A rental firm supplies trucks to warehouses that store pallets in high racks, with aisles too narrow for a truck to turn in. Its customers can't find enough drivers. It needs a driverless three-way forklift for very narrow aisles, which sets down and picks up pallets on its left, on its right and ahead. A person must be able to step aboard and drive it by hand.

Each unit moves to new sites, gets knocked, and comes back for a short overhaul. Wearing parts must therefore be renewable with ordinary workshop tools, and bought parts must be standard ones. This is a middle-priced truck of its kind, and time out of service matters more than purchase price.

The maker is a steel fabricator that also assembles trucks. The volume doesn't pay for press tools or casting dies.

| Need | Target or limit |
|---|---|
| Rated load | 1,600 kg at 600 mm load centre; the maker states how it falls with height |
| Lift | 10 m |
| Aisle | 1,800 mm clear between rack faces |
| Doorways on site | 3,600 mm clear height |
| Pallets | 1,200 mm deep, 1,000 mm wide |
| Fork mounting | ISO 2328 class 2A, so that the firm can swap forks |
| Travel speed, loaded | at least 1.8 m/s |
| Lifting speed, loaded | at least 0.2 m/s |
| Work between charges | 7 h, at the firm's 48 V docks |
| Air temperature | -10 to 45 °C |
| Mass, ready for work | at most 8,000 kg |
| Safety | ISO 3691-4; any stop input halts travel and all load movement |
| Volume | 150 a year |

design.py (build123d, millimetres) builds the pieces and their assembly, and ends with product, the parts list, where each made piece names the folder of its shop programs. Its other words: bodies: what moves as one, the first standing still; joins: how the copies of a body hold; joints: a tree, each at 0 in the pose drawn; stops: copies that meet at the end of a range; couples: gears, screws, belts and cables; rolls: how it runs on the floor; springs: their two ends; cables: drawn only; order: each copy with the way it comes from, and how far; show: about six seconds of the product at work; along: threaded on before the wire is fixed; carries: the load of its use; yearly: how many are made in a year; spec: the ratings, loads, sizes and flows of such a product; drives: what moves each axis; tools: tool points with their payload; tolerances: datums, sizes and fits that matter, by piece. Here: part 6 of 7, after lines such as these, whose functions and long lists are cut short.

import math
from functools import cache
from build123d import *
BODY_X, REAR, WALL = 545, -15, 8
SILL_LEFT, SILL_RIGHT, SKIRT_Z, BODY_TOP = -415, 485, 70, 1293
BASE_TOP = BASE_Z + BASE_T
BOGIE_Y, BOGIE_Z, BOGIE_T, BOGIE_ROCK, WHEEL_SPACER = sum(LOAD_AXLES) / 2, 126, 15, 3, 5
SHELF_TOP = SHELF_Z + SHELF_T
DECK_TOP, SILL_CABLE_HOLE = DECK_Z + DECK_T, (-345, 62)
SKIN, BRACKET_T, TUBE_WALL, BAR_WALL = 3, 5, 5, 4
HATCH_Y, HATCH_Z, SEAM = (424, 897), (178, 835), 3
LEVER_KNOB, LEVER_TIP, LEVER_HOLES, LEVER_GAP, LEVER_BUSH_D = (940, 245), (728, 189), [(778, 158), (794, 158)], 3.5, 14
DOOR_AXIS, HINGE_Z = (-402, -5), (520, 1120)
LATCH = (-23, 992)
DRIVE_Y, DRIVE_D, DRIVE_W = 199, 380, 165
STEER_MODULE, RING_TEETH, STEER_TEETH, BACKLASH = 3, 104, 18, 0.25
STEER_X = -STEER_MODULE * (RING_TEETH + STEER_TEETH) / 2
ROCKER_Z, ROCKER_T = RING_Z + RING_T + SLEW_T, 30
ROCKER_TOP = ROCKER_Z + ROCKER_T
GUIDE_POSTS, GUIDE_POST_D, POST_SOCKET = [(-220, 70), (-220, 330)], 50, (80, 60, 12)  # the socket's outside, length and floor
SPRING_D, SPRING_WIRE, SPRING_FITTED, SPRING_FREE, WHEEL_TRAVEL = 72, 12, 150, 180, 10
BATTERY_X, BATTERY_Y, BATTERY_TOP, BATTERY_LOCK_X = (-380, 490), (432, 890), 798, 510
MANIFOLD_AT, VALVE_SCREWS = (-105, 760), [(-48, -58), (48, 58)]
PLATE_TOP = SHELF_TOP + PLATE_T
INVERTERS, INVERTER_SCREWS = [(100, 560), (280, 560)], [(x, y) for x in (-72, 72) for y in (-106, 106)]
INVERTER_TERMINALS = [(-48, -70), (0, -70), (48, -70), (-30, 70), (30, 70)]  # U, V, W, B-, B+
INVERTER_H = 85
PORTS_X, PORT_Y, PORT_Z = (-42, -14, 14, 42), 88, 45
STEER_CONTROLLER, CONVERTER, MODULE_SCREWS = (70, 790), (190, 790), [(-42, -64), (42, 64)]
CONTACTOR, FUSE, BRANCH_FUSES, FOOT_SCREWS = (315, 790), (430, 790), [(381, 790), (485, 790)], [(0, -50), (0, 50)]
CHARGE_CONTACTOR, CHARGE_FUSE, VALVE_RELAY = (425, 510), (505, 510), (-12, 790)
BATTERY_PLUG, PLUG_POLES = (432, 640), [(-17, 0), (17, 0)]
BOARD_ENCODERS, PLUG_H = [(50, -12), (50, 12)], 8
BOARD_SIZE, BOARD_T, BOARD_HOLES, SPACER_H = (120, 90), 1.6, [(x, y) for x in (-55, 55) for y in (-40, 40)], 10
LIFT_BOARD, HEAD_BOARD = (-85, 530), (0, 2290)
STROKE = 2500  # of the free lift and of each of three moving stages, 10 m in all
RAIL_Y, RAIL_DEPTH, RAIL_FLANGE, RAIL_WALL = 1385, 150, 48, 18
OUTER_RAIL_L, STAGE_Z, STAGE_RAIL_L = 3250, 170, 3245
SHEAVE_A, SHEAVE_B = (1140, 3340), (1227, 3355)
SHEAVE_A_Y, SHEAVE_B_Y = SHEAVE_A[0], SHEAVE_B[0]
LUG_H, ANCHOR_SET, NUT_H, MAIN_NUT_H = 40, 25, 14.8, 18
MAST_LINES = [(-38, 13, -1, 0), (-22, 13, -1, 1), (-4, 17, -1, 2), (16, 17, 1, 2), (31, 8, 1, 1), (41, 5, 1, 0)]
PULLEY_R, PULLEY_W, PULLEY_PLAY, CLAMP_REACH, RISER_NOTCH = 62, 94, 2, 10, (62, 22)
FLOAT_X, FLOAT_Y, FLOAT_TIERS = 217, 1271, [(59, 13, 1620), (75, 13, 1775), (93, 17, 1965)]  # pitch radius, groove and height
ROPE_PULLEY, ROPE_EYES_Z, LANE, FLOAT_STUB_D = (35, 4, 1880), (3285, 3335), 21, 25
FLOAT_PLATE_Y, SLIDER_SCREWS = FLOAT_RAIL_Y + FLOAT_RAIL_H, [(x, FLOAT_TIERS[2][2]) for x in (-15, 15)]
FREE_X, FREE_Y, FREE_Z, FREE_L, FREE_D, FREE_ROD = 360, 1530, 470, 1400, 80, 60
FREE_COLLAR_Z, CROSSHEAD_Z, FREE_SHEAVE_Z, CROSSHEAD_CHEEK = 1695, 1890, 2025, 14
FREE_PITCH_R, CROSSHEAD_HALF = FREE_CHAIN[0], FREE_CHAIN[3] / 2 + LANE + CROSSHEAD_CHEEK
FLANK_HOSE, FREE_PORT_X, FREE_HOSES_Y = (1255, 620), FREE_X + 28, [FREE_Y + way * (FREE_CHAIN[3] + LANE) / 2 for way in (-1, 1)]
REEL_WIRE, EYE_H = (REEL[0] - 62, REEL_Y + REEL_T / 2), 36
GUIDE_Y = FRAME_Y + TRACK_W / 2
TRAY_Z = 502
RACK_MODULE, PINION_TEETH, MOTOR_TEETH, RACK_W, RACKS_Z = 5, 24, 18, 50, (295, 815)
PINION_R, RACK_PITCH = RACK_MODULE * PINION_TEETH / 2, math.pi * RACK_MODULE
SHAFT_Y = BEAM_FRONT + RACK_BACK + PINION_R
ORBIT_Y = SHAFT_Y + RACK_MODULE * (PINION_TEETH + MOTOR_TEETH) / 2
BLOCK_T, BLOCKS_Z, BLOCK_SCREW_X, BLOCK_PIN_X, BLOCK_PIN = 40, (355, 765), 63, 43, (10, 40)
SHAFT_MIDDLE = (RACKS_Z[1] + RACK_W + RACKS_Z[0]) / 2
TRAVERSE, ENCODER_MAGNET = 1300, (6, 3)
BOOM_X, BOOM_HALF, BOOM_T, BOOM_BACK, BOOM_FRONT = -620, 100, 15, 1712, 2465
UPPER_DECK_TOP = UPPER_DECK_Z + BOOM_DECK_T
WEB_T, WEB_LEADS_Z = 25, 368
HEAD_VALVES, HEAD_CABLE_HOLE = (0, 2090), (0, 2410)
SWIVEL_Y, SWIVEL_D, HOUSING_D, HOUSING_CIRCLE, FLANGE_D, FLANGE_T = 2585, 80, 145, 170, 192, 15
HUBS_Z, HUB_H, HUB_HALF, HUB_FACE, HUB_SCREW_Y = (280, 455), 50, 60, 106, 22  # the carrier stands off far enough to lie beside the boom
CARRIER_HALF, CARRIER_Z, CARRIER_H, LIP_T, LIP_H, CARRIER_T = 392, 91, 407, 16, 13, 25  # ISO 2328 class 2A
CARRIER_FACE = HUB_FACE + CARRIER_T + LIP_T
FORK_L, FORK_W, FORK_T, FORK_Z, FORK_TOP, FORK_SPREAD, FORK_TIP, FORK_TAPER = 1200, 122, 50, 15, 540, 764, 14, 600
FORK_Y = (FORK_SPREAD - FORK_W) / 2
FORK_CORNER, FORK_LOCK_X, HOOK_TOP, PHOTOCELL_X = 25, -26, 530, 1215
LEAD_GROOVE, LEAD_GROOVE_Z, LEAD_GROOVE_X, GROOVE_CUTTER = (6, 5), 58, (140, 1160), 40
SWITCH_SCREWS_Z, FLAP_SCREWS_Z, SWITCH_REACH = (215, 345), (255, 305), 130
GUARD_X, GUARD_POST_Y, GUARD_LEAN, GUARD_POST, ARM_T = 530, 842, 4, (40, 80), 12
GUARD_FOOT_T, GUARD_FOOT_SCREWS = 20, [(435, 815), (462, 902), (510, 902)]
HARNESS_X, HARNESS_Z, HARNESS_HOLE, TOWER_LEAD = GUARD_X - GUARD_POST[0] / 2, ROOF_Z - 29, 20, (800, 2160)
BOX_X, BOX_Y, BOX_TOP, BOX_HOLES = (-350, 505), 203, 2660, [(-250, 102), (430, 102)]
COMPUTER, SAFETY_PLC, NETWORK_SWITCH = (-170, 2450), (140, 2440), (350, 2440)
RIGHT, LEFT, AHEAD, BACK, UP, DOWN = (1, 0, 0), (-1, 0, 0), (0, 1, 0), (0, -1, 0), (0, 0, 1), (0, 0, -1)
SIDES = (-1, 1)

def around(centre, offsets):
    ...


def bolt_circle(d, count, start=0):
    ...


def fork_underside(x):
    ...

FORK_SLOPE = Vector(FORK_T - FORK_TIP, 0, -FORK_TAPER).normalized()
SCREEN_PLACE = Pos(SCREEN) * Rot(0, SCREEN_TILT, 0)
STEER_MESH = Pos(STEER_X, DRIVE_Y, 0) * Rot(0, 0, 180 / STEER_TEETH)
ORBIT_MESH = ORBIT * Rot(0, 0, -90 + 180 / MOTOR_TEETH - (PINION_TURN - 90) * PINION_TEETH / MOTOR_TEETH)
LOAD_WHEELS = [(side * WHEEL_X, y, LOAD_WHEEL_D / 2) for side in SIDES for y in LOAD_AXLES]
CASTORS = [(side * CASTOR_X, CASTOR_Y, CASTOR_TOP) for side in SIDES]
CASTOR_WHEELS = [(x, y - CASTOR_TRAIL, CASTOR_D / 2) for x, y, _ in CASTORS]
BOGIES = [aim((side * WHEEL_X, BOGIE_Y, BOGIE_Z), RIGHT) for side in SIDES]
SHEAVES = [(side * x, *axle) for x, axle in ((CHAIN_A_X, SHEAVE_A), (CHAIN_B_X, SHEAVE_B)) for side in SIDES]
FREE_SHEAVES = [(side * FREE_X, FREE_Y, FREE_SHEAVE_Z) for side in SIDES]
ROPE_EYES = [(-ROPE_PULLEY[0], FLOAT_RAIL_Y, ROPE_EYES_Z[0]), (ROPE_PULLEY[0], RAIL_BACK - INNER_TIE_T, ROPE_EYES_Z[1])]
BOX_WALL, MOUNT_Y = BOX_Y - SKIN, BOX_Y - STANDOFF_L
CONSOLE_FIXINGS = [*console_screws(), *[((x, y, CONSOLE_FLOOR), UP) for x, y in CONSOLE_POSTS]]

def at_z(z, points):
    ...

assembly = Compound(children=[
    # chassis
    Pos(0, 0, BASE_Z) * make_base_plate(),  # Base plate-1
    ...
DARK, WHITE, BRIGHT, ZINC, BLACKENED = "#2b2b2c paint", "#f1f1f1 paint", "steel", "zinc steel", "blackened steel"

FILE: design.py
# ================================================================ bodies and axes

def copies(names):
    """The copies in a list such as "Fork-1..2, Rocker-1"."""
    found = []
    for entry in names.split(", "):
        name, numbers = entry.rsplit("-", 1)
        first, _, last = numbers.partition("..")
        found += [f"{name}-{k}" for k in range(int(first), int(last or first) + 1)]
    return found


HANDS = {1: "left", 2: "right"}
LOAD_WHEEL_NAMES = [f"{hand} {place} load wheel" for hand in HANDS.values() for place in ("rear", "front")]
SHEAVE_NAMES = [f"{hand} {stage} sheave" for stage in ("second stage", "third stage") for hand in HANDS.values()]

# Mast, side and track rollers turn on their bearings, and the single line pulleys on their pins; the controls, the pedal, the armrest and the pallet switches' plungers
# move in their housings. Each is one piece on its body
BODIES = {name: copies(names) for name, names in {
    "chassis": "Base plate-1",
    "rocker": "Rocker-1, Guide sleeve-1..2, Guide bush-1..4, Slewing outer ring-1, Slewing ring screw-1..6, Steering motor-1, Steering motor screw-1..3",
    "drive unit": "Drive gearbox-1, Traction motor-1, Drive brake-1, Drive encoder-1, Encoder screw-1..2, Brake screw-1..3, Ring gear-1, Slewing inner ring-1, Ring gear screw-1..8",
    "drive wheel": "Drive hub-1, Drive wheel-1, Wheel bolt-1..5",
    "steering pinion": "Steering motor shaft-1, Steering pinion-1, Steering key-1, Pinion washer-1, Pinion screw with thread lock-1",
    **{f"{hand} castor": f"Castor fork-{k}" for k, hand in HANDS.items()},
    **{f"{hand} castor wheel": f"Castor wheel-{k}" for k, hand in HANDS.items()},
    **{f"{hand} bogie": f"Bogie tube-{k}, Wheel bearing inner ring-{4 * k - 3}..{4 * k}, Wheel spacer-{4 * k - 3}..{4 * k}, Load axle set screw-{4 * k - 3}..{4 * k}, "
                        + ", ".join(f"{name}-{2 * k - 1}..{2 * k}" for name in ("Bogie plate", "Bogie bush", "Load axle", "Hub spacer")) for k, hand in HANDS.items()},
    **{name: f"Load wheel hub-{k}, Load tyre-{k}, Wheel bearing outer ring-{2 * k - 1}..{2 * k}" for k, name in enumerate(LOAD_WHEEL_NAMES, 1)},
    "second stage": "Stage rail-1..2, Roller stub-1..4, Roller shim-1..4, Mast roller-1..4, Second stage tie-1..2, Second stage deep tie-1..3, Second stage head tie-1, "
                    "Foot web-1, Second stage head web-1..2, Head cheek-1..2, Top plate-1, Sheave cheek-1..6, Long sheave axle-1, "
                    "Axle set screw-1..2, Main chain sheave bearing-1..2, Wear strip shim-5..8, Wear strip-5..8, Wear strip screw-9..16, Anchor lug-1..2, Chain anchor-1..2, Anchor nut-1..2, Anchor lock nut-1..2, "
                    "Reel bracket-1..2, Lift encoder-1..2, Reel screw-1..2, Main plunger-1..2, Plunger screw-1..2",
    "third stage": "Stage rail-3..4, Roller stub-5..8, Roller shim-5..8, Mast roller-5..8, Third stage foot tie-1, Third stage tie-1..4, Third stage head tie-1, Third stage cheek-1..4, Short sheave axle-1, "
                   "Axle set screw-3..4, Chain sheave bearing-1..2, Wear strip shim-9..12, Wear strip-9..12, Wear strip screw-17..24, Main chain anchor-3..4, Main anchor nut-3..4, Main anchor lock nut-3..4, "
                   "Foot web-2, Third stage head web-1..2, Hose clamp-2, Outer line clamp-1..2, Pulley rail-1, Pulley rail screw-1..4, Eye bolt-3",
    "floating pulleys": "Pulley plate-1, Pulley slider-1, Slider screw-1..2, Pulley stub-1..7, Pulley stub screw-1..7, Small line pulley-1..2, Line pulley-1..2, Large line pulley-1..2, Rope pulley-1",
    "inner stage": "Inner rail-1..2, Stiffener packing-1..2, Rail stiffener-1..2, Carriage stop screw-1..2, Roller stub-9..12, Roller shim-9..12, Mast roller-9..12, Inner stage tie-1..5, Inner stage head tie-1, "
                   "Foot web-3, Inner anchor lug-1..2, Chain anchor-3..4, Free chain anchor-1..2, Anchor nut-3..6, Anchor lock nut-3..6, Inner line clamp-1..2, Eye bolt-4, "
                   "Free cylinder foot-1..2, Free cylinder collar-1..2, Free lift cylinder-1..2, Cylinder screw-3..4",
    **dict(zip(SHEAVE_NAMES, copies("Main chain sheave-1..2, Chain sheave-1..2"))),
    "hose pulley": "Hose pulley-1",
    **{f"{hand} free ram": f"Free lift plunger-{k}, Crosshead-{k}, Crosshead screw-{k}, Crosshead pin-{k}, Axle set screw-{k + 4}, Free lift sheave bearing-{k}, Line pulley-{2 * k + 1}..{2 * k + 2}"
       for k, hand in HANDS.items()},
    **{f"{hand} free sheave": f"Free lift sheave-{k}" for k, hand in HANDS.items()},
    "carriage": "Carriage plate-1..2, Lower cross plate-1, Upper cross plate-1, Shear panel-1..2, Roller stub-13..16, Mast roller-13..16, Eccentric bush-1..4, Eccentric set screw-1..4, Side roller-1..8, "
                "Side roller pin-1..4, Side roller washer-1..4, Side roller screw-1..4, Traverse beam-1..2, Traverse track-1..2, Traverse track screw-1..28, Running strip-1..2, Running strip screw-1..14, Chain tray-1, Carriage anchor lug-1..2, Free chain anchor-3..4, "
                "Anchor nut-7..8, Anchor lock nut-7..8, Wire arm-1, Rack-1..2, Rack screw-1..14, Rack pin-1..4, Left end plate-1, Right end plate-1, End plate screw-1..8, Buffer-1..2",
    "boom": "Lower deck-1, Boom side-1..2, Boom cheek-1..2, Boom web-1..2, Upper deck-1, Head block-1, Roller plate-1, Stop block-1, Scanner tray-1, Tray screw-1..2, "
            "Guide roller-1..4, Guide roller nut-1..4, Track roller-1..4, Lower bearing block-1, Upper bearing block-1, Block screw-1..4, "
            "Block pin-1..4, Shaft bearing outer ring-1..2, Traverse motor-1, Traverse encoder-1, Encoder screw-3..6, Traverse motor screw-1..2, Head valve block-1, Valve screw-3..4, Board spacer-5..8, Valve driver board-2, "
            "Board screw-5..8, Cover top-1, Cover side-1..2, Cover screw-1..4, Swivel housing-1..2, Swivel bearing cup-1..2, Swivel seal-1..2, Swivel cap-1, Swivel actuator-1, Swivel encoder-1, "
            "Housing screw-1..12, Small grommet-1, Large grommet-1, Large grommet-4, Cable clip-1, Safety scanner-2, Scanner screw-3..4",
    "torsion shaft": "Torsion shaft-1, Shaft bearing inner ring-1..2, Rack pinion-1..2, Shaft washer-1..2, Shaft screw with thread lock-1..2",
    "motor pinion": "Traverse motor shaft-1, Encoder magnet-1, Motor key-1, Motor pinion-1, Pinion washer-2, Pinion screw with thread lock-2",
    "forks": "Swivel shaft-1, Swivel bearing cone-1..2, Lock nut-1, Swivel key-1, Swivel actuator rotor-1, Encoder magnet-2, Carrier hub-1..2, Hub pin-1..2, Carrier back-1, Carrier face-1, Carrier screw-1..4, Fork-1..2, "
             "Fork lock screw-1..2, Fork tip photocell-1..2, Pallet switch-1..2, Pallet switch screw-1..4, Pallet flap-1..2, Flap screw-1..4",
    "door": "Rear door-1, Hinge knuckle-1..2, Latch cup-1",
    "latch": "Latch cam-1",
    "hatch lever": "Hatch lever-1",
}.items()}


def joint(kind, name, on, moves, at, axis, limits=None, **more):
    return {"name": name, "type": kind, "on": on, "moves": moves, "at": list(at), "axis": list(axis), **({"range": list(limits)} if limits else {}), **more}


def idler(name, on, at, axis):
    return joint("hinge", name, on, name, at, axis)


LEVER_REACH = Vector(LEVER_TIP) - Vector(LEVER_KNOB)
LEVER_SWING = round(180 + math.degrees(math.asin(-LEVER_REACH.Y / LEVER_REACH.length) + math.asin((LEVER_KNOB[1] - BASE_TOP) / LEVER_REACH.length)), 1)
TRAVERSE_ENDS = (-TRAVERSE / 2 - BOOM_X, TRAVERSE / 2 - BOOM_X)
MAST = (0, RAIL_Y, STAGE_Z)

JOINTS = [
    joint("slide", "suspension", "chassis", "rocker", (*GUIDE_POSTS[0], ROCKER_Z), UP, (-WHEEL_TRAVEL, WHEEL_TRAVEL)),  # the wheel follows dips and bumps
    joint("hinge", "steering", "rocker", "drive unit", (0, DRIVE_Y, ROCKER_Z), UP, (-90, 90)),
    idler("steering pinion", "rocker", (STEER_X, DRIVE_Y, ROCKER_TOP), UP),
    joint("hinge", "drive", "drive unit", "drive wheel", (0, DRIVE_Y, DRIVE_D / 2), LEFT),
    *[idler(f"{hand} castor", "chassis", at, UP) for hand, at in zip(HANDS.values(), CASTORS)],
    *[idler(f"{hand} castor wheel", f"{hand} castor", at, LEFT) for hand, at in zip(HANDS.values(), CASTOR_WHEELS)],
    *[joint("hinge", f"{hand} bogie", "chassis", f"{hand} bogie", bogie.position, LEFT, (-BOGIE_ROCK, BOGIE_ROCK), holds_by="load") for hand, bogie in zip(HANDS.values(), BOGIES)],
    *[idler(name, f"{name.split()[0]} bogie", at, LEFT) for name, at in zip(LOAD_WHEEL_NAMES, LOAD_WHEELS)],
    joint("slide", "main lift", "chassis", "second stage", MAST, UP, (0, STROKE)),
    joint("slide", "third stage", "second stage", "third stage", MAST, UP, (0, STROKE)),
    joint("slide", "inner stage", "third stage", "inner stage", MAST, UP, (0, STROKE)),
    *[idler(name, name.split(" ", 1)[1].removesuffix(" sheave"), at, RIGHT) for name, at in zip(SHEAVE_NAMES, SHEAVES)],
    idler("hose pulley", "second stage", (0, *SHEAVE_A), RIGHT),
    joint("slide", "floating pulleys", "third stage", "floating pulleys", (0, FLOAT_PLATE_Y, FLOAT_TIERS[2][2]), UP, (0, STROKE / 2)),
    joint("slide", "free lift", "inner stage", "carriage", MAST, UP, (0, STROKE)),
    *[joint("slide", f"{hand} free ram", "inner stage", f"{hand} free ram", at, UP, (0, STROKE / 2)) for hand, at in zip(HANDS.values(), FREE_SHEAVES)],
    *[idler(f"{hand} free sheave", f"{hand} free ram", at, AHEAD) for hand, at in zip(HANDS.values(), FREE_SHEAVES)],
    joint("slide", "traverse", "carriage", "boom", (BOOM_X, GUIDE_Y, SHAFT_MIDDLE), RIGHT, TRAVERSE_ENDS),
    idler("torsion shaft", "boom", (BOOM_X, SHAFT_Y, SHAFT_MIDDLE), UP),
    idler("motor pinion", "boom", (BOOM_X, ORBIT_Y, BLOCKS_Z[1]), UP),
    joint("hinge", "swivel", "boom", "forks", (BOOM_X, SWIVEL_Y, HUBS_Z[0]), UP, (0, 180), after={"traverse": -BOOM_X}),
    joint("hinge", "door", "chassis", "door", (*DOOR_AXIS, HINGE_Z[0]), DOWN, (0, 90), after={"latch": 90}, holds_by="hand"),
    joint("hinge", "latch", "door", "latch", (LATCH[0], REAR, LATCH[1]), AHEAD, (0, 90), holds_by=["Latch cup-1", "Latch cam-1"]),
    joint("hinge", "hatch lever", "chassis", "hatch lever", (BODY_X, *LEVER_KNOB), LEFT, (0, LEVER_SWING), holds_by="hand"),
]

COUPLES = [
    {"follows": "steering pinion", "drive": "steering", "ratio": -RING_TEETH / STEER_TEETH, "between": ["Steering pinion-1", "Ring gear-1"]},
    {"follows": "third stage", "drive": "main lift", "ratio": 1, "cable": True},
    {"follows": "inner stage", "drive": "main lift", "ratio": 1, "cable": True},
    {"follows": "floating pulleys", "drive": "main lift", "ratio": 0.5, "cable": True},
    *[{"follows": f"{hand} free ram", "drive": "free lift", "ratio": 0.5, "cable": True} for hand in HANDS.values()],
    {"follows": "torsion shaft", "drive": "traverse", "ratio": -math.degrees(1 / PINION_R), "between": ["Rack pinion-2", "Rack-2"]},
    {"follows": "motor pinion", "drive": "torsion shaft", "ratio": -PINION_TEETH / MOTOR_TEETH, "between": ["Motor pinion-1", "Rack pinion-2"]},
]

STOPS = [
    *[{"joint": "suspension", "at": way * WHEEL_TRAVEL, "between": ["Rocker-1", stop]} for way, stop in zip(SIDES, ("Spring post-1", "Spring cap-1"))],
    *[{"joint": "hatch lever", "at": end, "between": ["Hatch lever-1", "Base plate-1"]} for end in (0, LEVER_SWING)],
    *[{"joint": "main lift", "at": end, "between": ["Main plunger-1", "Main cylinder-1"]} for end in (0, STROKE)],
    {"joint": "free lift", "at": 0, "between": ["Free lift plunger-1", "Free lift cylinder-1"]},
    {"joint": "free lift", "at": STROKE, "between": ["Upper cross plate-1", "Carriage stop screw-1"]},
    *[{"joint": "traverse", "at": end, "between": ["Stop block-1", f"Buffer-{k}"]} for k, end in enumerate(TRAVERSE_ENDS, 1)],
]

# Forces are at the joint: the main rams' at 210 bar, the free lift's at the pump motor's power, the head's at 140 bar. The relief valves open at 230 and 160 bar.
DRIVES = [
    {"joint": "drive", "by": ["Drive gearbox-1", "Drive hub-1"], "rated": 500, "peak": 1300, "speed": 603, "brake": True},
    {"joint": "steering", "by": ["Steering motor-1", "Steering motor shaft-1"], "rated": 500, "peak": 1000, "speed": 45},
    {"joint": "main lift", "by": ["Main cylinder-1", "Main plunger-1"], "rated": 118000, "peak": 130000, "speed": 87, "brake": True},
    {"joint": "free lift", "by": ["Free lift cylinder-1", "Free lift plunger-1"], "rated": 41000, "peak": 65000, "speed": 260, "brake": True},
    {"joint": "traverse", "by": ["Traverse motor-1", "Traverse motor shaft-1"], "rated": 5000, "peak": 6500, "speed": 200, "brake": True},
    {"joint": "swivel", "by": ["Swivel actuator-1", "Swivel actuator rotor-1"], "rated": 2000, "peak": 2300, "speed": 15, "brake": True},
]


# ================================================================ order of assembly, with the joins that each step makes

JOINS = []


def fit(names, way=None, travel=100, path=None, turn=None, **joins):
    """One step. A join's partners are shared out among the copies in turn; a single copy is joined to them all."""
    put = [names] if names.startswith("@") else copies(names)
    for kind, lists in joins.items():
        for partners in [copies(entry) for entry in ([lists] if isinstance(lists, str) else lists)]:
            count = max(len(put), len(partners))
            JOINS.extend([put[k * len(put) // count], partners[k * len(partners) // count], kind] for k in range(count))
    return {"put": put, **({"turn": turn} if turn else {}), **({"path": [list(move) for move in path]} if path else {"from": list(way), "travel": travel} if way else {})}


def group(name, steps, way=None, travel=100, path=None, turn=None):
    """What is built aside, and then put in as one."""
    return [{"group": name, "steps": steps}, fit("@" + name, way, travel, path, turn)]


def join(kind, *pairs):
    JOINS.extend([a, b, kind] for a, b in pairs)


def left_and_right(name, travel=100, per_side=1, inside=False, **joins):
    """The left copies, then the right ones, each from its own side."""
    ways = (RIGHT, LEFT) if inside else (LEFT, RIGHT)
    return [fit(f"{name}-{k * per_side + 1}..{(k + 1) * per_side}", way, travel, **{kind: copies(partners)[-k] for kind, partners in joins.items()}) for k, way in enumerate(ways)]


def load_wheel(k):
    side, (left, right) = LEFT if k < 3 else RIGHT, (2 * k - 1, 2 * k)
    bearing = lambda n, way: fit(f"Wheel bearing outer ring-{n}, Wheel bearing inner ring-{n}", way, 30)
    join("press", *[(f"Wheel bearing outer ring-{n}", f"Load wheel hub-{k}") for n in (left, right)])
    return [*group(LOAD_WHEEL_NAMES[k - 1], [
        fit(f"Load wheel hub-{k}"),
        fit(f"Load tyre-{k}", side, 140, glue=f"Load wheel hub-{k}"),
        bearing(left, LEFT), fit(f"Hub spacer-{k}", RIGHT, 120), bearing(right, RIGHT),
    ], DOWN, 150), fit(f"Wheel spacer-{left}..{right}", DOWN, 120), fit(f"Load axle-{k}", side, 200), fit(f"Load axle set screw-{left}..{right}", BACK if k % 2 else AHEAD, 20)]


def bogie(k):
    left, right = 2 * k - 1, 2 * k
    return [*group(f"{HANDS[k]} bogie", [
        fit(f"Bogie plate-{left}..{right}"), fit(f"Bogie tube-{k}", UP, weld=f"Bogie plate-{left}..{right}"),
        *[fit(f"Bogie bush-{n}", way, 40, press=f"Bogie tube-{k}") for n, way in ((left, LEFT), (right, RIGHT))],
        *load_wheel(left), *load_wheel(right),
    ], DOWN, 150), fit(f"Bogie pin-{k}", (LEFT, RIGHT)[k - 1], 220)]


def stubs(first, plates):
    """Four stubs, welded into the left and the right rail of a stage."""
    return [fit(f"Roller stub-{first + 2 * k}..{first + 2 * k + 1}", way, 30, weld=plate) for k, (way, plate) in enumerate(zip((LEFT, RIGHT), copies(plates)))]


def rollers(first, shimmed=True):
    pairs = [(f"{first + 2 * k}..{first + 2 * k + 1}", way) for k, way in enumerate((LEFT, RIGHT))]
    return [step for two, way in pairs for step in [*[fit(f"Roller shim-{two}", way, 40)] * shimmed, fit(f"Mast roller-{two}", way, 40, press=f"Roller stub-{two}")]]


def side_rollers(k):
    """One twin on its horn of a cross plate."""
    out = LEFT if k < 3 else RIGHT
    return [fit(f"Eccentric bush-{k}", BACK, 40), fit(f"Eccentric set screw-{k}", DOWN if k % 2 else UP, 20), fit(f"Side roller-{2 * k - 1}..{2 * k}", out),
            fit(f"Side roller pin-{k}", path=[(0, 86, 0), tuple(Vector(out) * 60)]), fit(f"Side roller washer-{k}", BACK, 20), fit(f"Side roller screw-{k}", BACK, 30)]


def wear_strips(first):
    """Two in the left rail's head and two in the right one's."""
    return [fit(f"Wear strip{name}-{count * (k - 1) + 1}..{count * (k + 1)}", way, 30) for k, way in ((first, RIGHT), (first + 2, LEFT)) for name, count in ((" shim", 1), ("", 1), (" screw", 2))]


def anchors(names, lock_nuts, nuts, shank=100):
    """The lock nuts are run up the shanks first."""
    return [*group(names.lower(), [fit(names), fit(lock_nuts, DOWN, shank)], UP, shank), fit(nuts, DOWN, 40)]


def swivel_housing(k, way):
    join("press", (f"Swivel bearing cup-{k}", f"Swivel housing-{k}"))
    return group(f"swivel housing {k}", [fit(f"Swivel housing-{k}"), fit(f"Swivel seal-{k}", -Vector(way), 30, press=f"Swivel housing-{k}")], way, 600)


# All welds are MAG fillets, laid before the paint and before anything that heat would harm.
CHASSIS = [
    fit("Base plate-1"),
    fit("Wheel cheek-1..4", UP, 150, weld="Base plate-1"),
    fit("Leg nose-1..2, Wheel cover-1..2", UP, 150),
    fit("Front beam-1", UP, 150, weld="Wheel cheek-2..3"),
    fit("Scanner shelf-1", AHEAD, weld="Front beam-1"),
    *left_and_right("Side strip", weld="Base plate-1"),
    *left_and_right("Side strip tail", weld="Base plate-1"),
    fit("Bulkhead-1, Front wall-1", UP, weld="Base plate-1"),
    fit("Mast beam-1", AHEAD, weld="Front wall-1"),
    fit("Ballast-1", LEFT, 200, weld=["Base plate-1", "Bulkhead-1"]),
    fit("Shelf-1", UP, 500, weld="Bulkhead-1, Front wall-1"),
    fit("Dash plate-1", UP, weld="Front wall-1"),
    fit("Cowl-1", UP, weld="Dash plate-1"),
    fit("Castor pad-1..2", BACK, weld="Bulkhead-1"),
    *group("drive deck", [fit("Drive deck-1"), fit("Spring post-1..4", UP, weld="Drive deck-1"), fit("Post socket-1..2", DOWN, weld="Drive deck-1")], BACK),
    fit("Floor plate-1", BACK, weld="Bulkhead-1"),
    fit("Partition-1", UP, 1000, weld="Floor plate-1, Bulkhead-1, Drive deck-1"),
    fit("Latch keeper-1, Stop bracket-3", LEFT, weld="Partition-1"),
    fit("Left wall-1", (-1, -1, 0), 200, weld="Base plate-1, Bulkhead-1, Front wall-1, Shelf-1, Dash plate-1, Cowl-1, Castor pad-1, Drive deck-1"),
    fit("Right wall-1", (1, -1, 0), 200, weld="Base plate-1, Bulkhead-1, Front wall-1, Shelf-1, Dash plate-1, Cowl-1, Castor pad-2, Floor plate-1"),
    fit("Sill-1", BACK, weld="Left wall-1, Right wall-1, Floor plate-1"),
    fit("Side band-1", RIGHT, weld="Right wall-1"),
    fit("Magnet tab-1..2", path=[(0, 0, -50), (100, 0, 0)], weld="Shelf-1"),
    fit("Hinge lug-1..2", path=[(60, 0, 0), (0, -100, 0)], weld="Left wall-1"),
    fit("Console lug-1..2", UP, weld="Left wall-1"),
    fit("Console tab-1, Console post-1..3", UP, weld="Bulkhead-1"),
]
join("weld", ("Drive deck-1", "Bulkhead-1"), *[(f"{name}-{(k + 1) // 2}", f"Wheel cheek-{k}") for name in ("Leg nose", "Wheel cover") for k in range(1, 5)])

RUNNING_GEAR = [
    *bogie(1), *bogie(2),
    *group("left guard", [fit("Left wheel guard-1"), fit("Rubbing pad-1", LEFT, weld="Left wheel guard-1")], LEFT),
    *group("right guard", [fit("Right wheel guard-1"), fit("Rubbing pad-2", RIGHT, weld="Right wheel guard-1")], RIGHT),
    *left_and_right("Wheel guard screw", 40, 2),
    fit("Safety scanner-3", UP), fit("Scanner screw-5..6", UP, 50),
    fit("Charging contacts-1", path=[(0, 10, 0), (0, 0, -250)]), fit("Charging contact screw-1..2", BACK, 30),
    *[fit(f"Castor plate-{k}, Castor fork-{k}, Castor wheel-{k}", DOWN, 300) for k in HANDS],
    fit("Castor screw-1..8", DOWN, 300),
    fit("Guide post-1..2", UP, 400), fit("Guide post screw-1..2", DOWN, 60),
    *group("rocker", [
        fit("Rocker-1"),
        fit("Guide sleeve-1..2", UP, 200, weld="Rocker-1"),
        fit("Guide bush-1..2", DOWN, 50, press="Guide sleeve-1..2"), fit("Guide bush-3..4", UP, 50, press="Guide sleeve-1..2"),
        fit("Slewing outer ring-1, Slewing inner ring-1", DOWN),
        fit("Slewing ring screw-1..6", UP, 60),
        fit("Steering motor-1, Steering motor shaft-1", UP, 120),
        fit("Steering motor screw-1..3", UP, 40),
        fit("Steering key-1", STEER_MESH.x_axis.direction, 10),
        fit("Steering pinion-1", DOWN, 50), fit("Pinion washer-1", DOWN, 20), fit("Pinion screw with thread lock-1", DOWN, 30),
    ], path=[(0, 0, 275), (-70, 0, 0), (0, -500, 0)]),
    *[fit(f"{name}-1..4", path=[(0, 0, 200), (-50, 0, 0), (0, 0, 600)]) for name in ("Drive spring", "Spring cap")], fit("Spring cap screw with thread lock-1..4", UP, 700),
    *group("drive unit", [
        fit("Drive gearbox-1, Drive hub-1, Traction motor-1"),
        fit("Drive wheel-1", LEFT, 200),
        fit("Wheel bolt-1..5", LEFT, 50),
        fit("Ring gear-1", UP, 400),
    ], DOWN, 850),
    fit("Ring gear screw-1..8", UP, 900),
    fit("Drive brake-1", UP, 600), fit("Brake screw-1..3", UP, 600), fit("Drive encoder-1", UP, 600), fit("Encoder screw-1..2", UP, 600),
]

OUTER_MAST = group("outer mast", [
    fit("Mid tie-1"),
    fit("Left mast post-1, Right mast post-1", AHEAD, weld="Mid tie-1"),
    fit("Post head-1..2", UP, weld="Left mast post-1, Right mast post-1"),
    fit("Outer tie-1", BACK, weld="Left mast post-1, Right mast post-1"),
    fit("Anchor tie-1", BACK, weld="Post head-1..2"),
    fit("Post tie-1..2", AHEAD, weld="Left mast post-1, Right mast post-1"),
    fit("Outer rail-1..2", AHEAD, weld=["Post tie-1..2", "Post head-1..2"]),
    *[step for name in ("Mast flank", "Mast gusset", "Cylinder collar", "Cylinder guide", "Cylinder foot") for step in left_and_right(name, weld="Outer rail-1..2")],
    *left_and_right("Flank rib", weld="Mast flank-1..2"),
    *left_and_right("Lamp arm", weld="Left mast post-1, Right mast post-1"),
    *left_and_right("Stop bracket", weld="Left mast post-1, Right mast post-1"),
    fit("Left mast shoe-1", LEFT, weld="Outer rail-1"), fit("Mast shoe-1", RIGHT, weld="Outer rail-2"),
    fit("Outer tie-2", BACK, weld="Mast gusset-1..2, Post head-1..2"),
    fit("Cap plate-1", UP, weld="Post head-1..2, Mast gusset-1..2, Outer tie-2"),
    fit("Hose clamp-1", AHEAD, weld="Outer tie-2"),
    fit("Rivet nut-1..2", BACK, 30, crimp="Left mast post-1, Right mast post-1"),
    *wear_strips(1),
], UP, 1200)
join("weld", *[seam for k, hand in HANDS.items() for seam in ((f"Mast flank-{k}", f"{hand.title()} mast post-1"), (f"Mast gusset-{k}", f"Post head-{k}"))])

SECOND_TIES = "Second stage tie-1..2, Second stage deep tie-1..3, Second stage head tie-1"
THIRD_TIES, INNER_TIES = "Third stage foot tie-1, Third stage tie-1..4, Third stage head tie-1", "Inner stage tie-1..5, Inner stage head tie-1"
TELESCOPE = group("telescope", [
    fit(SECOND_TIES),
    fit("Foot web-1", BACK, weld="Second stage deep tie-1..2"),
    fit("Sheave cheek-1..6", UP, weld="Second stage head tie-1"),
    fit("Stage rail-1..2", AHEAD, weld=copies(SECOND_TIES)),
    fit("Second stage head web-1..2", BACK, 250, weld=["Second stage deep tie-3", "Second stage head tie-1", "Stage rail-1..2"]),
    fit("Head cheek-1..2", UP, 200, weld=["Second stage head tie-1", "Stage rail-1..2"]),
    *stubs(1, "Stage rail-1..2"),
    fit("Anchor lug-1..2", AHEAD, weld="Second stage tie-2"),
    fit("Reel bracket-1..2", UP, weld="Second stage tie-2"),
    fit("Top plate-1", UP, weld="Stage rail-1..2, Head cheek-1..2, Sheave cheek-1..6"),
    *rollers(1), *wear_strips(5),
    *anchors("Chain anchor-1..2", "Anchor lock nut-1..2", "Anchor nut-1..2"),
    fit("Lift encoder-1..2", BACK), fit("Reel screw-1..2", BACK, 60),
    *[fit(f"Main chain sheave-{k}, Main chain sheave bearing-{k}", BACK, 120) for k in HANDS], fit("Hose pulley-1", BACK, 120),
    fit("Long sheave axle-1", RIGHT, 700), fit("Axle set screw-1..2", BACK, 20),
    *group("third stage", [
        fit(THIRD_TIES),
        fit("Foot web-2", BACK, weld="Third stage foot tie-1, Third stage tie-1"),
        fit("Third stage cheek-1..4", UP, weld="Third stage head tie-1"),
        fit("Stage rail-3..4", AHEAD, weld=copies(THIRD_TIES)),
        fit("Third stage head web-1..2", BACK, 150, weld=["Third stage tie-4", "Third stage head tie-1", "Stage rail-3..4"]),
        *stubs(5, "Stage rail-3..4"),
        fit("Hose clamp-2", BACK, weld="Third stage foot tie-1"), fit("Outer line clamp-1..2", UP, weld="Third stage foot tie-1"),
        *rollers(5), *wear_strips(9),
        *anchors("Main chain anchor-3..4", "Main anchor lock nut-3..4", "Main anchor nut-3..4", 170),
        fit("Pulley rail-1, Pulley slider-1", AHEAD), fit("Pulley rail screw-1..4", AHEAD, 30), fit("Eye bolt-3", AHEAD, 30),
        *group("floating pulleys", [
            fit("Pulley plate-1"), fit("Small line pulley-1..2, Line pulley-1..2, Large line pulley-1..2, Rope pulley-1", AHEAD, 30),
            fit("Pulley stub-1..7", AHEAD, 30), fit("Pulley stub screw-1..7", BACK, 30),
        ], AHEAD),
        fit("Slider screw-1..2", AHEAD, 30),
    ], DOWN, 3300),
    *group("inner stage", [
        fit(INNER_TIES),
        fit("Foot web-3", AHEAD, weld="Inner stage tie-1..2"),
        fit("Inner rail-1..2", AHEAD, weld=copies(INNER_TIES)),
        *stubs(9, "Inner rail-1..2"),
        fit("Inner anchor lug-1..2, Inner line clamp-1..2", BACK, weld="Inner stage tie-1"),
        fit("Stiffener packing-1..2", AHEAD, weld="Inner rail-1..2"), fit("Rail stiffener-1..2", AHEAD, weld="Stiffener packing-1..2"),
        *[fit(f"Free cylinder {name}-1..2", AHEAD, weld="Rail stiffener-1..2") for name in ("foot", "collar")],
        *rollers(9),
        *anchors("Chain anchor-3..4", "Anchor lock nut-3..4", "Anchor nut-3..4"), *anchors("Free chain anchor-1..2", "Anchor lock nut-5..6", "Anchor nut-5..6"),
        *[fit(f"Free lift cylinder-{k}, Free lift plunger-{k}", UP, 1300) for k in HANDS],
        fit("Cylinder screw-3..4", DOWN, 70),
    ], DOWN, 3400),
    fit("Eye bolt-4", path=[(0, -15, 0), (0, 0, 200)]),
    *[fit(f"Chain sheave-{k}, Chain sheave bearing-{k}", UP, 200) for k in HANDS],
    fit("Short sheave axle-1", RIGHT, 700), fit("Axle set screw-3..4", UP, 120),
], UP, 3400)

BOOM_STEPS = group("boom", [
    fit("Lower deck-1"),
    fit("Boom side-1..2", UP, weld="Lower deck-1"),
    fit("Boom web-1..2", UP, 800, weld=["Lower deck-1", "Boom side-1", "Boom side-2"]),
    fit("Upper deck-1", AHEAD, 700, weld="Boom side-1..2, Boom web-1..2"),
    *left_and_right("Boom cheek", weld="Boom side-1..2"),
    fit("Head block-1", UP, weld="Boom side-1..2"),
    fit("Roller plate-1", BACK, weld="Boom side-1..2"),
    fit("Stop block-1", BACK, weld="Roller plate-1"),
    *group("torsion shaft", [
        fit("Torsion shaft-1"),
        fit("Lower bearing block-1", DOWN, 150), fit("Upper bearing block-1", UP, 150),
        fit("Shaft bearing outer ring-1, Shaft bearing inner ring-1", DOWN, 100), fit("Shaft bearing outer ring-2, Shaft bearing inner ring-2", UP, 100),
        fit("Traverse motor-1, Traverse motor shaft-1", DOWN, 120), fit("Traverse motor screw-1..2", DOWN, 200),
        fit("Encoder magnet-1", DOWN, 20, glue="Traverse motor shaft-1"), fit("Traverse encoder-1", DOWN, 30), fit("Encoder screw-3..4", DOWN, 30),
        fit("Motor key-1", ORBIT_MESH.x_axis.direction, 10),
    ], path=[(0, 40, 0), (0, 0, 750)]),
    fit("Block screw-1..4", BACK, 70), fit("Block pin-1..4", BACK, 60, press="Roller plate-1"),
    fit("Guide roller-1..2", UP, 60), fit("Guide roller nut-1..2", DOWN, 30), fit("Guide roller-3..4", DOWN, 60), fit("Guide roller nut-3..4", UP, 30), fit("Track roller-1..4", BACK, 60),
    *swivel_housing(1, DOWN), *swivel_housing(2, UP),
    fit("Large grommet-4", AHEAD, 250, press="Boom web-2"), fit("Carrier hub-1..2", AHEAD, 200),
    *group("swivel shaft", [fit("Swivel shaft-1"), fit("Swivel bearing cone-1, Swivel bearing cup-1", UP, 550)], DOWN, 550),
    fit("Swivel bearing cone-2, Swivel bearing cup-2", UP, 180), fit("Lock nut-1", UP, 150),
    fit("Hub pin-1..2", AHEAD, 130, press="Carrier hub-1..2"),
    fit("Swivel key-1", RIGHT, 15),
    fit("Swivel actuator-1, Swivel actuator rotor-1", UP, 150), fit("Housing screw-7..12", UP, 60),
    fit("Encoder magnet-2", UP, 20, glue="Swivel actuator rotor-1"), fit("Swivel encoder-1", UP, 30), fit("Encoder screw-5..6", UP, 30),
    fit("Swivel cap-1", DOWN, 30), fit("Housing screw-1..6", DOWN, 60),
    fit("Large grommet-1", UP, 450, press="Upper deck-1"), fit("Cable clip-1", DOWN, 30, glue="Upper deck-1"),
    fit("Head valve block-1", UP, 500), fit("Valve screw-3..4", UP, 450),
    fit("Board spacer-5..8", UP, 450), fit("Valve driver board-2", UP, 450), fit("Board screw-5..8", UP, 450),
    *group("front scanner", [fit("Scanner tray-1"), fit("Small grommet-1", BACK, 20, press="Scanner tray-1"), fit("Safety scanner-2", UP), fit("Scanner screw-3..4", UP, 50)], DOWN),
    fit("Tray screw-1..2", DOWN, 30),
], LEFT, 300)
join("press", ("Swivel bearing cone-1", "Swivel shaft-1"), *[(f"Shaft bearing inner ring-{k}", "Torsion shaft-1") for k in HANDS],
     ("Shaft bearing outer ring-1", "Lower bearing block-1"), ("Shaft bearing outer ring-2", "Upper bearing block-1"))

HEAD = group("head", [
    fit("Traverse beam-1..2"),
    fit("Carriage plate-1..2", BACK, weld=["Traverse beam-1", "Traverse beam-2"]),
    fit("Shear panel-1..2", BACK, 300, weld=["Traverse beam-1..2", "Carriage plate-1", "Carriage plate-2"]),
    fit("Lower cross plate-1, Upper cross plate-1", BACK, weld=["Shear panel-1..2", "Carriage plate-1", "Carriage plate-2"]),
    *stubs(13, "Carriage plate-1..2"),
    fit("Chain tray-1", AHEAD, weld="Carriage plate-1..2"),
    fit("Carriage anchor lug-1..2", BACK, weld="Traverse beam-1"),
    fit("Wire arm-1", BACK, weld="Traverse beam-2"),
    fit("Traverse track-1", AHEAD), fit("Traverse track screw-1..14", DOWN, 70), fit("Traverse track-2", AHEAD), fit("Traverse track screw-15..28", UP, 70),
    fit("Running strip-1..2", AHEAD), fit("Running strip screw-1..7", UP, 40), fit("Running strip screw-8..14", DOWN, 40),
    *rollers(13, shimmed=False), *[step for k in range(1, 5) for step in side_rollers(k)],
    fit("Rack pin-1..4", AHEAD, 30, press="Traverse beam-1..2"), fit("Rack-1..2", AHEAD, press="Rack pin-1..4"), fit("Rack screw-1..14", BACK, 100),
    *anchors("Free chain anchor-3..4", "Anchor lock nut-7..8", "Anchor nut-7..8"),
    *BOOM_STEPS,
    fit("Rack pinion-1", DOWN, 200), fit("Shaft washer-1", DOWN, 150), fit("Shaft screw with thread lock-1", DOWN, 150),
    fit("Rack pinion-2", path=[(0, 0, 62), (0, 70, 0), (0, 0, 150)]), fit("Shaft washer-2", path=[(0, 0, 20), (0, 40, 0), (0, 0, 150)]), fit("Shaft screw with thread lock-2", UP, 150),
    fit("Motor pinion-1", UP, 200), fit("Pinion washer-2", UP, 150), fit("Pinion screw with thread lock-2", UP, 150),
    *group("left end plate", [fit("Left end plate-1"), fit("Buffer-1", RIGHT, 20)], LEFT),
    *group("right end plate", [fit("Right end plate-1"), fit("Buffer-2", LEFT, 20)], RIGHT),
    *left_and_right("End plate screw", 40, 4),
    *group("boom cover", [fit("Cover top-1"), *left_and_right("Cover side", weld="Cover top-1")], UP, 500),
    fit("Cover screw-1..2", UP, 20), fit("Cover screw-3", LEFT, 20), fit("Cover screw-4", RIGHT, 20),
    *group("fork carrier", [fit("Carrier back-1"), fit("Carrier face-1", RIGHT, weld="Carrier back-1")], RIGHT),
    fit("Carrier screw-1..4", RIGHT, 70),
    fit("Fork-1", BACK, 150), fit("Fork-2", AHEAD, 150), fit("Fork lock screw-1..2", UP, 60), fit("Fork tip photocell-1..2", FORK_SLOPE, 15),
    fit("Pallet switch-1", BACK, 50), fit("Pallet switch screw-1..2", BACK, 55), fit("Pallet switch-2", AHEAD, 50), fit("Pallet switch screw-3..4", AHEAD, 55),
    fit("Pallet flap-1..2", RIGHT, 50), fit("Flap screw-1..4", RIGHT, 20),
], UP, 3450)

LIFT = [
    *OUTER_MAST,
    *[fit(f"Shoe bolt-{2 * k - 1}..{2 * k}", path=[(0, 0, 160), (side * 250, 0, 0)]) for k, side in zip(HANDS, SIDES)],
    fit("Mast bolt-1..4", AHEAD, 500),
    *[fit(f"Main cylinder-{k}, Main plunger-{k}", UP, 2900) for k in HANDS],
    fit("Cylinder screw-1..2", DOWN, 70),
    *anchors("Main chain anchor-1..2", "Main anchor lock nut-1..2", "Main anchor nut-1..2", 170), fit("Eye bolt-1..2", UP),
    *TELESCOPE,
    fit("Plunger screw-1..2", UP, 80),
    fit("Height encoder-1", path=[(0, 0, 40), (0, 60, 0), (0, 0, 500)]), fit("Height encoder screw-1..2", UP, 20), fit("Encoder hood-1", LEFT, 200), fit("Hood screw-1..2", LEFT, 20),
    *HEAD,
    *left_and_right("Carriage stop screw", 100, inside=True),
    fit("Crosshead-1..2", UP), fit("Crosshead screw-1..2", UP, 200),
    *[fit(f"Free lift sheave-{k}, Free lift sheave bearing-{k}", UP, 200) for k in HANDS],
    fit("Line pulley-3..6", UP, 200), fit("Crosshead pin-1..2", AHEAD, 110), fit("Axle set screw-5..6", UP, 30),
    fit("Work lamp-1", UP, 30), fit("Mast camera-1..2", DOWN, 30), fit("Mirror-1..2", BACK, 25),
    *[fit(f"Emergency stop housing-{k}, Emergency stop button-{k}", UP) for k in (2, 3)], fit("Control screw-15..18", DOWN, 20),
]

UP_PAST_THE_COWL = [(0, 0, 130), (0, -170, 0), (0, 0, 400)]
POWER = [
    fit("Battery track-1..2", path=[(0, 0, 45), (1000, 0, 0)]), fit("Track screw-1..2", UP, 1200), fit("Track screw-3..4", path=[(0, 0, 760), (0, -170, 0), (0, 0, 450)]),
    *group("tank", [
        fit("Tank shell-1"), fit("Tank end-1..2", UP, 350, weld="Tank shell-1"), fit("Tank lid-1", UP, weld=["Tank shell-1", "Tank end-1..2"]),
    ], path=[(0, -5, 0), (0, 0, 45), (140, 0, 0), (0, -950, 0)]),
    fit("Tank screw-1..4", UP, 500), fit("Filler cap-1, Return filter-1, Suction pipe-1", UP, 330),
    fit("Pump motor-1", path=[(0, 0, 460), (60, 0, 0), (0, 0, 450)]), fit("Pump screw-1..4", UP, 900), fit("Gear pump-1", UP, 600), fit("Gear pump screw-1..2", UP, 600),
    fit("Lift manifold-1", path=UP_PAST_THE_COWL), fit("Valve screw-1..2", path=UP_PAST_THE_COWL), fit("Pressure transducer-1", path=UP_PAST_THE_COWL),
    fit("Steering controller-1, DC converter-1, Main contactor-1, Main fuse-1, Branch fuse-1..2, Valve relay-1", path=UP_PAST_THE_COWL),
    fit("Charge contactor-1, Charge fuse-1", UP, 500), fit("Controller screw-9..20, Controller screw-25..26", path=UP_PAST_THE_COWL), fit("Controller screw-21..24", UP, 500),
    *group("controllers", [
        fit("Controller plate-1"),
        fit("Traction controller-1, Pump controller-1", UP),
        fit("Controller screw-1..8", UP, 20),
        fit("Board spacer-1..4", UP, 20), fit("Valve driver board-1", UP, 20), fit("Board screw-1..4", UP, 10),
    ], UP, 500),
    fit("Plate screw-1..4", UP, 500),
    fit("Fan-1", path=[(-60, 0, 0), (0, 0, 350)]), fit("Fan screw-1..2", path=[(-60, 0, 0), (0, 0, 350)]),
    fit("Battery-1", RIGHT, 1000), fit("Battery lock screw-1..2", path=[(0, 0, 40), (100, 0, 0)]),
    fit("Battery plug-1", UP, 600, press="Battery-1"),  # its sprung contacts hold it, and it pulls off through the hatch
]

COVERS = [
    fit("Hinge pin-1..2", UP, 40, press="Hinge lug-1..2"), fit("Door stop-1", BACK, 20, glue="Latch keeper-1"),
    *group("door", [
        fit("Rear door-1"), fit("Hinge knuckle-1..2", AHEAD, weld="Rear door-1"), fit("Latch cup-1, Latch cam-1", AHEAD, 60),
    ], path=[(0, 0, 26), (0, -100, 0)]),
    fit("Emergency stop housing-4, Emergency stop button-4", BACK, 200), fit("Control screw-19..20", AHEAD, 20),  # with the door open
    fit("Presence pedal-1", UP, 1000), fit("Pedal screw-1..2", UP, 1000),
    fit("Floor mat-1", path=[(0, 0, 20), (0, 0, 1000)], glue="Floor plate-1"), fit("Hip pad-1", path=[(-80, 0, 0), (0, -450, 0)], glue="Right wall-1"),
    *group("grab plate", [fit("Grab plate-1"), fit("Back pad-1", LEFT, glue="Grab plate-1"), fit("Armrest-1", LEFT, 50)], path=[(-30, 0, 0), (0, 0, 500)]),
    fit("Grab plate screw-1..2", path=[(-80, 0, 0), (0, 0, 300)]),
    *group("console", [
        fit("Console-1"),
        fit("Steering wheel-1, Control lever-1..2, Lift lever-1, Dash display-1, Key switch-1", UP), fit("Emergency stop housing-1, Emergency stop button-1", UP),
        fit("Control plate-1", DOWN), fit("Control screw-1..14", DOWN, 20),
    ], UP, 300),
    *[fit(f"Console {name}-{k}", way, 25) for k, (_, way) in enumerate(CONSOLE_FIXINGS, 1) for name in ("sleeve", "screw")],
    fit("Hatch magnet-1..2", RIGHT, 30, glue="Magnet tab-1..2"),
    *group("hatch", [fit("Battery hatch-1"), fit("Hatch band-1", RIGHT, weld="Battery hatch-1"), fit("Hatch tongue-1..2", LEFT, weld="Battery hatch-1")],
           turn={"at": [BODY_X - SKIN, 0, HATCH_Z[0]], "axis": list(AHEAD), "angle": 2}, path=[(0, 0, 14), (100, 0, 0)]),
    *group("hatch lever", [fit("Hatch lever-1"), fit("Lever bush-1", LEFT, 20)], RIGHT), fit("Lever knob-1", RIGHT, 30),
    *group("bumper", [fit("Bumper-1"), fit("Bumper bracket-1..2", UP, weld="Bumper-1"), fit("Contact edge-1", BACK, 500, glue="Bumper-1")], BACK, 400),
    *left_and_right("Bumper screw", 30, 2),
    fit("Scanner bracket-1", BACK), fit("Bracket screw-3..4", BACK, 20), fit("Grommet-1", BACK, 20, press="Scanner bracket-1"), fit("Safety scanner-1", UP), fit("Scanner screw-1..2", UP, 50),
    fit("Step sensor-1", BACK, 20),
]
join("weld", ("Latch cup-1", "Rear door-1"))
join("magnet", *[(f"Hatch magnet-{k}", "Battery hatch-1") for k in HANDS])

GUARD = [
    *group("guard", [
        fit("Guard foot-1..2"),
        fit("Guard post-1..2", UP, weld="Guard foot-1..2"),
        *left_and_right("Guard arm", weld="Guard post-1..2"),
        fit("Rear bar-1, Box bar-1, Roof bar-1..3", UP, weld=["Guard arm-1", "Guard arm-2"]),
        fit("Screen arm-1", DOWN, weld="Roof bar-1"),
        fit("Rivet nut-3..6", UP, 30, crimp="Rear bar-1, Box bar-1"),
        fit("Tower grommet-1", LEFT, 25, press="Guard arm-1"),
        fit("Grommet-2..3", path=[(0, -7, -0.5), (0, 0, 100)], press="Guard post-1..2"),
        fit("Bar grommet-1..8", BACK, 55, press="Box bar-1, Roof bar-1..3"),
    ], UP),
    fit("Guard screw-1..6", UP, 50),
    fit("Screen-1", RIGHT), fit("Screen screw-1..2", -SCREEN_PLACE.x_axis.direction, 50),
    fit("Tower base-1, Tower green lens-1, Tower amber lens-1, Tower red lens-1", LEFT), fit("Tower screw-1..2", LEFT, 70),
    *group("control box", [
        fit("Box shell-1"),
        fit("Standoff-1..8", AHEAD, 20, press="Box shell-1"), fit("Clinch nut-1..2", BACK, 20, press="Box shell-1"), fit("Clinch nut-3..4", DOWN, 20, press="Box shell-1"),
        *left_and_right("Box end", weld="Box shell-1"), fit("Lid post-1", BACK, weld="Box shell-1"),
        fit("Large grommet-2..3", UP, 20, press="Box shell-1"),
    ], UP),
    fit("Box screw-1..4", UP, 20), fit("Cable clip-2", DOWN, 50, glue="Box bar-1"),
    fit("Beacon-1", DOWN), fit("Beacon screw-1..2", UP, 20),
    fit("Navigation computer-1, Safety controller-1, Network switch-1", BACK, 250), fit("Computer screw-1..8", BACK, 20),
    *group("lidar", [fit("Lidar bracket-1"), fit("Small grommet-2", AHEAD, 20, press="Lidar bracket-1"), fit("Navigation lidar-1, Navigation lidar head-1", UP), fit("Lidar screw-1..2", DOWN, 20)], AHEAD),
    fit("Bracket screw-1..2", AHEAD, 20),
    *left_and_right("Side marker", 20), *left_and_right("Lamp screw", 20, 2),
    fit("Box lid-1", (0, -1, 1), 150), fit("Lid screw-1..2", UP, 20), fit("Lid screw-3", BACK, 20),
    fit("Tail lamp-1", BACK, 20), fit("Lamp screw-5..8", BACK, 20),
]


RED_LEAD, ORANGE_LEAD, LEAD, HOSE = "red rubber", "orange rubber", "black rubber", "black rubber"


def lead(d, finish, *way):
    """Straight runs between corners (x, y, z), or (x, y, z, radius) over a sheave; a body's name holds for the corners after it."""
    corners, body = [], "chassis"
    for entry in way:
        if isinstance(entry, str):
            body = entry
        else:
            corners.append((body, Vector(entry[:3]), entry[3] if len(entry) > 3 else 3.5 * d))
    runs = [b[1] - a[1] for a, b in zip(corners, corners[1:])]
    points = [(corners[0][0], corners[0][1], runs[0])]
    for k, ((body, at, radius), a, b) in enumerate(zip(corners[1:], runs, runs[1:])):
        room = min(a.length / (2 if k else 1), b.length / (2 if k + 2 < len(runs) else 1))
        reach = min(radius * math.tan(math.radians(a.get_angle(b) / 2)), room)
        points += [(body, at - a.normalized() * reach, a), (body, at + b.normalized() * reach, b)]
    points.append((corners[-1][0], corners[-1][1], runs[-1]))
    points = [point for point, following in zip(points, [*points[1:], None]) if not following or (following[1] - point[1]).length > 0.5]
    return {"d": d, "finish": finish, "through": [[body, [round(v, 1) for v in at], [round(v, 3) for v in run.normalized()]] for body, at, run in points]}


def over(a, b, z):
    """From one upright terminal to another, across at the height z."""
    return a, (*a[:2], z), (*b[:2], z), b


def moved(at, *shift):
    return tuple(u + v for u, v in zip(at, (*shift, 0, 0)))


def on_boom(*corners):
    return [(BOOM_X + x, y, z) for x, y, z in corners]


TRACTION_TOP, PUMP_TOP = [(*at, PLATE_TOP + INVERTER_H) for at in INVERTERS]
PHASES, MINUS, PLUS = INVERTER_TERMINALS[:3], *INVERTER_TERMINALS[3:]
STEER_PLUG, CONVERTER_PLUG = (*STEER_CONTROLLER, SHELF_TOP + 65), (*CONVERTER, SHELF_TOP + 55)
PLUG_PLUS, PLUG_MINUS = at_z(BATTERY_TOP + 24, around(BATTERY_PLUG, PLUG_POLES))
FUSE_IN, FUSE_OUT = [(FUSE[0], FUSE[1] + y, SHELF_TOP + 50) for y in (-22, 22)]
(STEER_FUSE_IN, STEER_FUSE_OUT), (CONVERTER_FUSE_OUT, CONVERTER_FUSE_IN) = [[(x, y + dy, SHELF_TOP + 45) for dy in (-22, 22)] for x, y in BRANCH_FUSES]
CONTACTOR_OUT, CONTACTOR_IN = [(CONTACTOR[0], CONTACTOR[1] + y, SHELF_TOP + 120) for y in (-22, 22)]
(CHARGE_IN, CHARGE_OUT), (CHARGE_FUSE_IN, CHARGE_FUSE_OUT) = [[(x, y + dy, SHELF_TOP + z) for dy in (-22, 22)] for (x, y), z in ((CHARGE_CONTACTOR, 95), (CHARGE_FUSE, 50))]
RELAY_IN, RELAY_OUT = [[(VALVE_RELAY[0] + x, VALVE_RELAY[1] + y, SHELF_TOP + 100) for x, y in around((0, dy), bolt_circle(11, 4))] for dy in (-22, 22)]
PLUGS_Z = SPACER_H + BOARD_T + PLUG_H
LIFT_PLUGS, HEAD_PLUGS = (*LIFT_BOARD, PLATE_TOP + PLUGS_Z), (BOOM_X + HEAD_BOARD[0], HEAD_BOARD[1], UPPER_DECK_TOP + PLUGS_Z)
REAR_PORTS, FRONT_PORTS = [[(MANIFOLD_AT[0] + x, MANIFOLD_AT[1] + y, SHELF_TOP + PORT_Z) for x in PORTS_X] for y in (-PORT_Y, PORT_Y)]
HEAD_REAR_PORTS, HEAD_FRONT_PORTS = [on_boom(*[(x, HEAD_VALVES[1] + y, UPPER_DECK_TOP + PORT_Z) for x in PORTS_X]) for y in (-PORT_Y, PORT_Y)]
DASH_Z, RISER_Y, GAP_X = 1110, 896, 420
FEET_Z, HOSE_BEND = (190, 172, 153), 60  # the tiers' levels under the inner stage, and the least bend of the lines
DRAG_BEND, BOOM_ENTRY = 70, -62  # the drag chain's bend goes half as far as the boom, and stays inside the frame


def plc_plug(x, row=0):
    """The last corners of a lead into the safety controller."""
    y, z = 70 + 10 * row, SAFETY_PLC[1] - 8 * row
    return (SAFETY_PLC[0] + x, y, 2380), (SAFETY_PLC[0] + x, y, z), (SAFETY_PLC[0] + x, MOUNT_Y - 95, z)


def switch_plug(x):
    return (NETWORK_SWITCH[0] + x, 100, 2380), (NETWORK_SWITCH[0] + x, 100, NETWORK_SWITCH[1]), (NETWORK_SWITCH[0] + x, MOUNT_Y - 60, NETWORK_SWITCH[1])


def roof_run(side, k):
    """From the top of a guard post through the bars, and up into the control box; up to seven leads of 5 lie in a bundle."""
    u, v = [*bolt_circle(10.8, 6), (0, 0)][k]
    x, hole = side * HARNESS_X + u, BOX_HOLES[side > 0]
    return (x, 779 + v, HARNESS_Z + v), (x, hole[1] + side * u, HARNESS_Z + v), (hole[0] + 3 * v, hole[1] + side * u, HARNESS_Z + v), (hole[0] + 3 * v, hole[1] + side * u, 2290 + 10 * k)


def under_the_cowl(k):
    return 1210 + 8 * k


def up_the_guard(side, k):
    x, y, _ = roof_run(side, k)[0]
    foot = GUARD_POST_Y + y - 779
    return (side * 180, foot, under_the_cowl(k)), (x, foot, under_the_cowl(k)), (x, foot, BODY_TOP + GUARD_FOOT_T), *roof_run(side, k)


def from_the_sill(k):
    """Up through the drive deck, and forward through the bulkhead."""
    x, y = around(SILL_CABLE_HOLE, [(-10, -8), (10, -8), (-8, 12), (0, 14), (8, 12), (0, 5)])[k]
    return (x, y, 300), (x, y, 1075 + 18 * k), (-170 + 8 * k, 340, 1075 + 18 * k), (-170 + 8 * k, 455, 1075 + 18 * k)


def to_the_mast(side, x, y, z):
    """Through the dash plate, and between a mast post and the stages."""
    return (x, RISER_Y, z), (x, 1075, z), (side * GAP_X, 1075, z), (side * GAP_X, y, z)


def riser(line):
    """Where a line passes the dash plate."""
    return MAST_LINES[line][0], RISER_Y, DASH_Z


def up_the_mast(line, y):
    """Taut from clamp to clamp: over the second stage's pulley, round the third stage's foot, over a floating pulley, and under the inner stage's foot."""
    x, d, side, tier = MAST_LINES[line]
    pitch, groove, axle = FLOAT_TIERS[tier]
    r, dip, foot = pitch - (groove - d) / 2, (128, 110, 88)[tier], FEET_Z[tier]
    up, down, top, outer, inner = SHEAVE_A_Y - PULLEY_R, SHEAVE_A_Y + PULLEY_R, SHEAVE_A[1] + PULLEY_R, side * (FLOAT_X + r), side * (FLOAT_X - r)
    return (riser(line), (x, 1100, DASH_Z), (x, 1100, 2900), (x, up, 3150), "second stage", (x, up, top, PULLEY_R), (x, down, top, PULLEY_R),
            "third stage", (x, down, dip, HOSE_BEND), (outer, FLOAT_Y, dip, HOSE_BEND), "floating pulleys", (outer, FLOAT_Y, axle + r, r), (inner, FLOAT_Y, axle + r, r),
            "inner stage", (inner, FLOAT_Y, foot, HOSE_BEND), (inner, y, foot, HOSE_BEND))


def to_the_free_ram(line):
    x = MAST_LINES[line][2] * FREE_PORT_X
    return *up_the_mast(line, FREE_Y), (x, FREE_Y, FEET_Z[2]), (x, FREE_Y, FREE_Z)


def to_the_boom(line, track_y, z):
    """Over its own pulley beside a free lift chain to the carriage, and through the drag chain; from the right it comes round under the tray."""
    _, d, side, tier = MAST_LINES[line]
    y, r = FREE_HOSES_Y[tier], FREE_PITCH_R - (FLOAT_TIERS[1][1] - d) / 2
    up, down, top = side * (FREE_X - r), side * (FREE_X + r), FREE_SHEAVE_Z + r
    aside = down + side * 32 * (1 - tier)  # the rear line passes round the chain
    tray, under, radius = TRAY_Z + 20, TRAY_Z - 22 + 12 * tier, (z - TRAY_Z - 20) / 2
    to_tray = [(aside, y, tray), (aside, track_y, tray)] if side < 0 else [(aside, y, under), (aside, 1604, under), (-60, 1604, under), (-60, 1520, under), (-200, 1520, tray - 10 * tier), (-200, track_y, tray - 10 * tier)]
    return (*up_the_mast(line, y), (up, y, FEET_Z[tier]), f"{HANDS[1 + (side > 0)]} free ram", (up, y, top, r), (down, y, top, r),
            "carriage", (down, y, 800), *to_tray, (DRAG_BEND + (z - 690) / 2, track_y, tray, radius), (DRAG_BEND + (z - 690) / 2, track_y, z, radius), "boom", (BOOM_X + BOOM_ENTRY, track_y, z))


def chain(fixed, carrier, moving, start, end, z, sizes, head):
    """A leaf chain from anchor to anchor over a sheave."""
    radius, plates, width = sizes[:3]
    d, strands = min(plates, width), (-1, 0, 1) if width > 2 * plates else (0,)
    ends = [[moved(at, k * (width - d) / 2, 0, ANCHOR_SET + head) for at in (start, end)] for k in strands]
    return [lead(d, BLACKENED, fixed, a, carrier, (*a[:2], z + radius, radius), (*b[:2], z + radius, radius), moving, b) for a, b in ends]


def draw_rope():
    """Lifts the floating pulleys by half the inner stage's rise; its rigging screw tightens the lines."""
    r, d, axle = ROPE_PULLEY
    (x0, _, z0), (x1, _, z1) = ROPE_EYES
    return lead(d, BRIGHT, "third stage", (x0, FLOAT_Y, z0 - 15), "floating pulleys", (x0, FLOAT_Y, axle - r, r), (x1, FLOAT_Y, axle - r, r), "inner stage", (x1, FLOAT_Y, z1 - EYE_H / 2))


def fork_leads(side, plug):
    y, blade, cell = SWIVEL_Y + side * (CARRIER_HALF + 19), SWIVEL_Y + side * FORK_Y, CARRIER_FACE + PHOTOCELL_X
    edge, groove, under = blade + FORK_W / 2 + 3, blade + (FORK_W - LEAD_GROOVE[1]) / 2, fork_underside(PHOTOCELL_X) - 10
    start, end = LEAD_GROOVE_X
    hole = (BOOM_X + 12 + 5 * side, HEAD_CABLE_HOLE[1])
    return [lead(5, LEAD, "boom", plug, moved(plug, 0, 0, 40), (*hole, plug[2] + 40), (*hole, WEB_LEADS_Z), *on_boom(*at_z(WEB_LEADS_Z, [(4 * side, 2490), (-78, 2520), (-78, 2665)])),
                 "forks", *on_boom((60, 2665, WEB_LEADS_Z), (103, 2665 + side * 45, 380), (103, y, 385), (135, y, 385), (135, y, SWITCH_SCREWS_Z[1] + 15))),
            lead(4, LEAD, "forks", *on_boom((125, y, SWITCH_SCREWS_Z[0] - 15), (125, y, LEAD_GROOVE_Z), (125, edge, LEAD_GROOVE_Z),
                                             *[(CARRIER_FACE + x, across, LEAD_GROOVE_Z) for x, across in ((start - 5, edge), (start + 25, groove), (end - 25, groove), (end + 5, edge), (end + 35, edge))],
                                             (cell, edge, under), (cell, blade + 20, under)))]
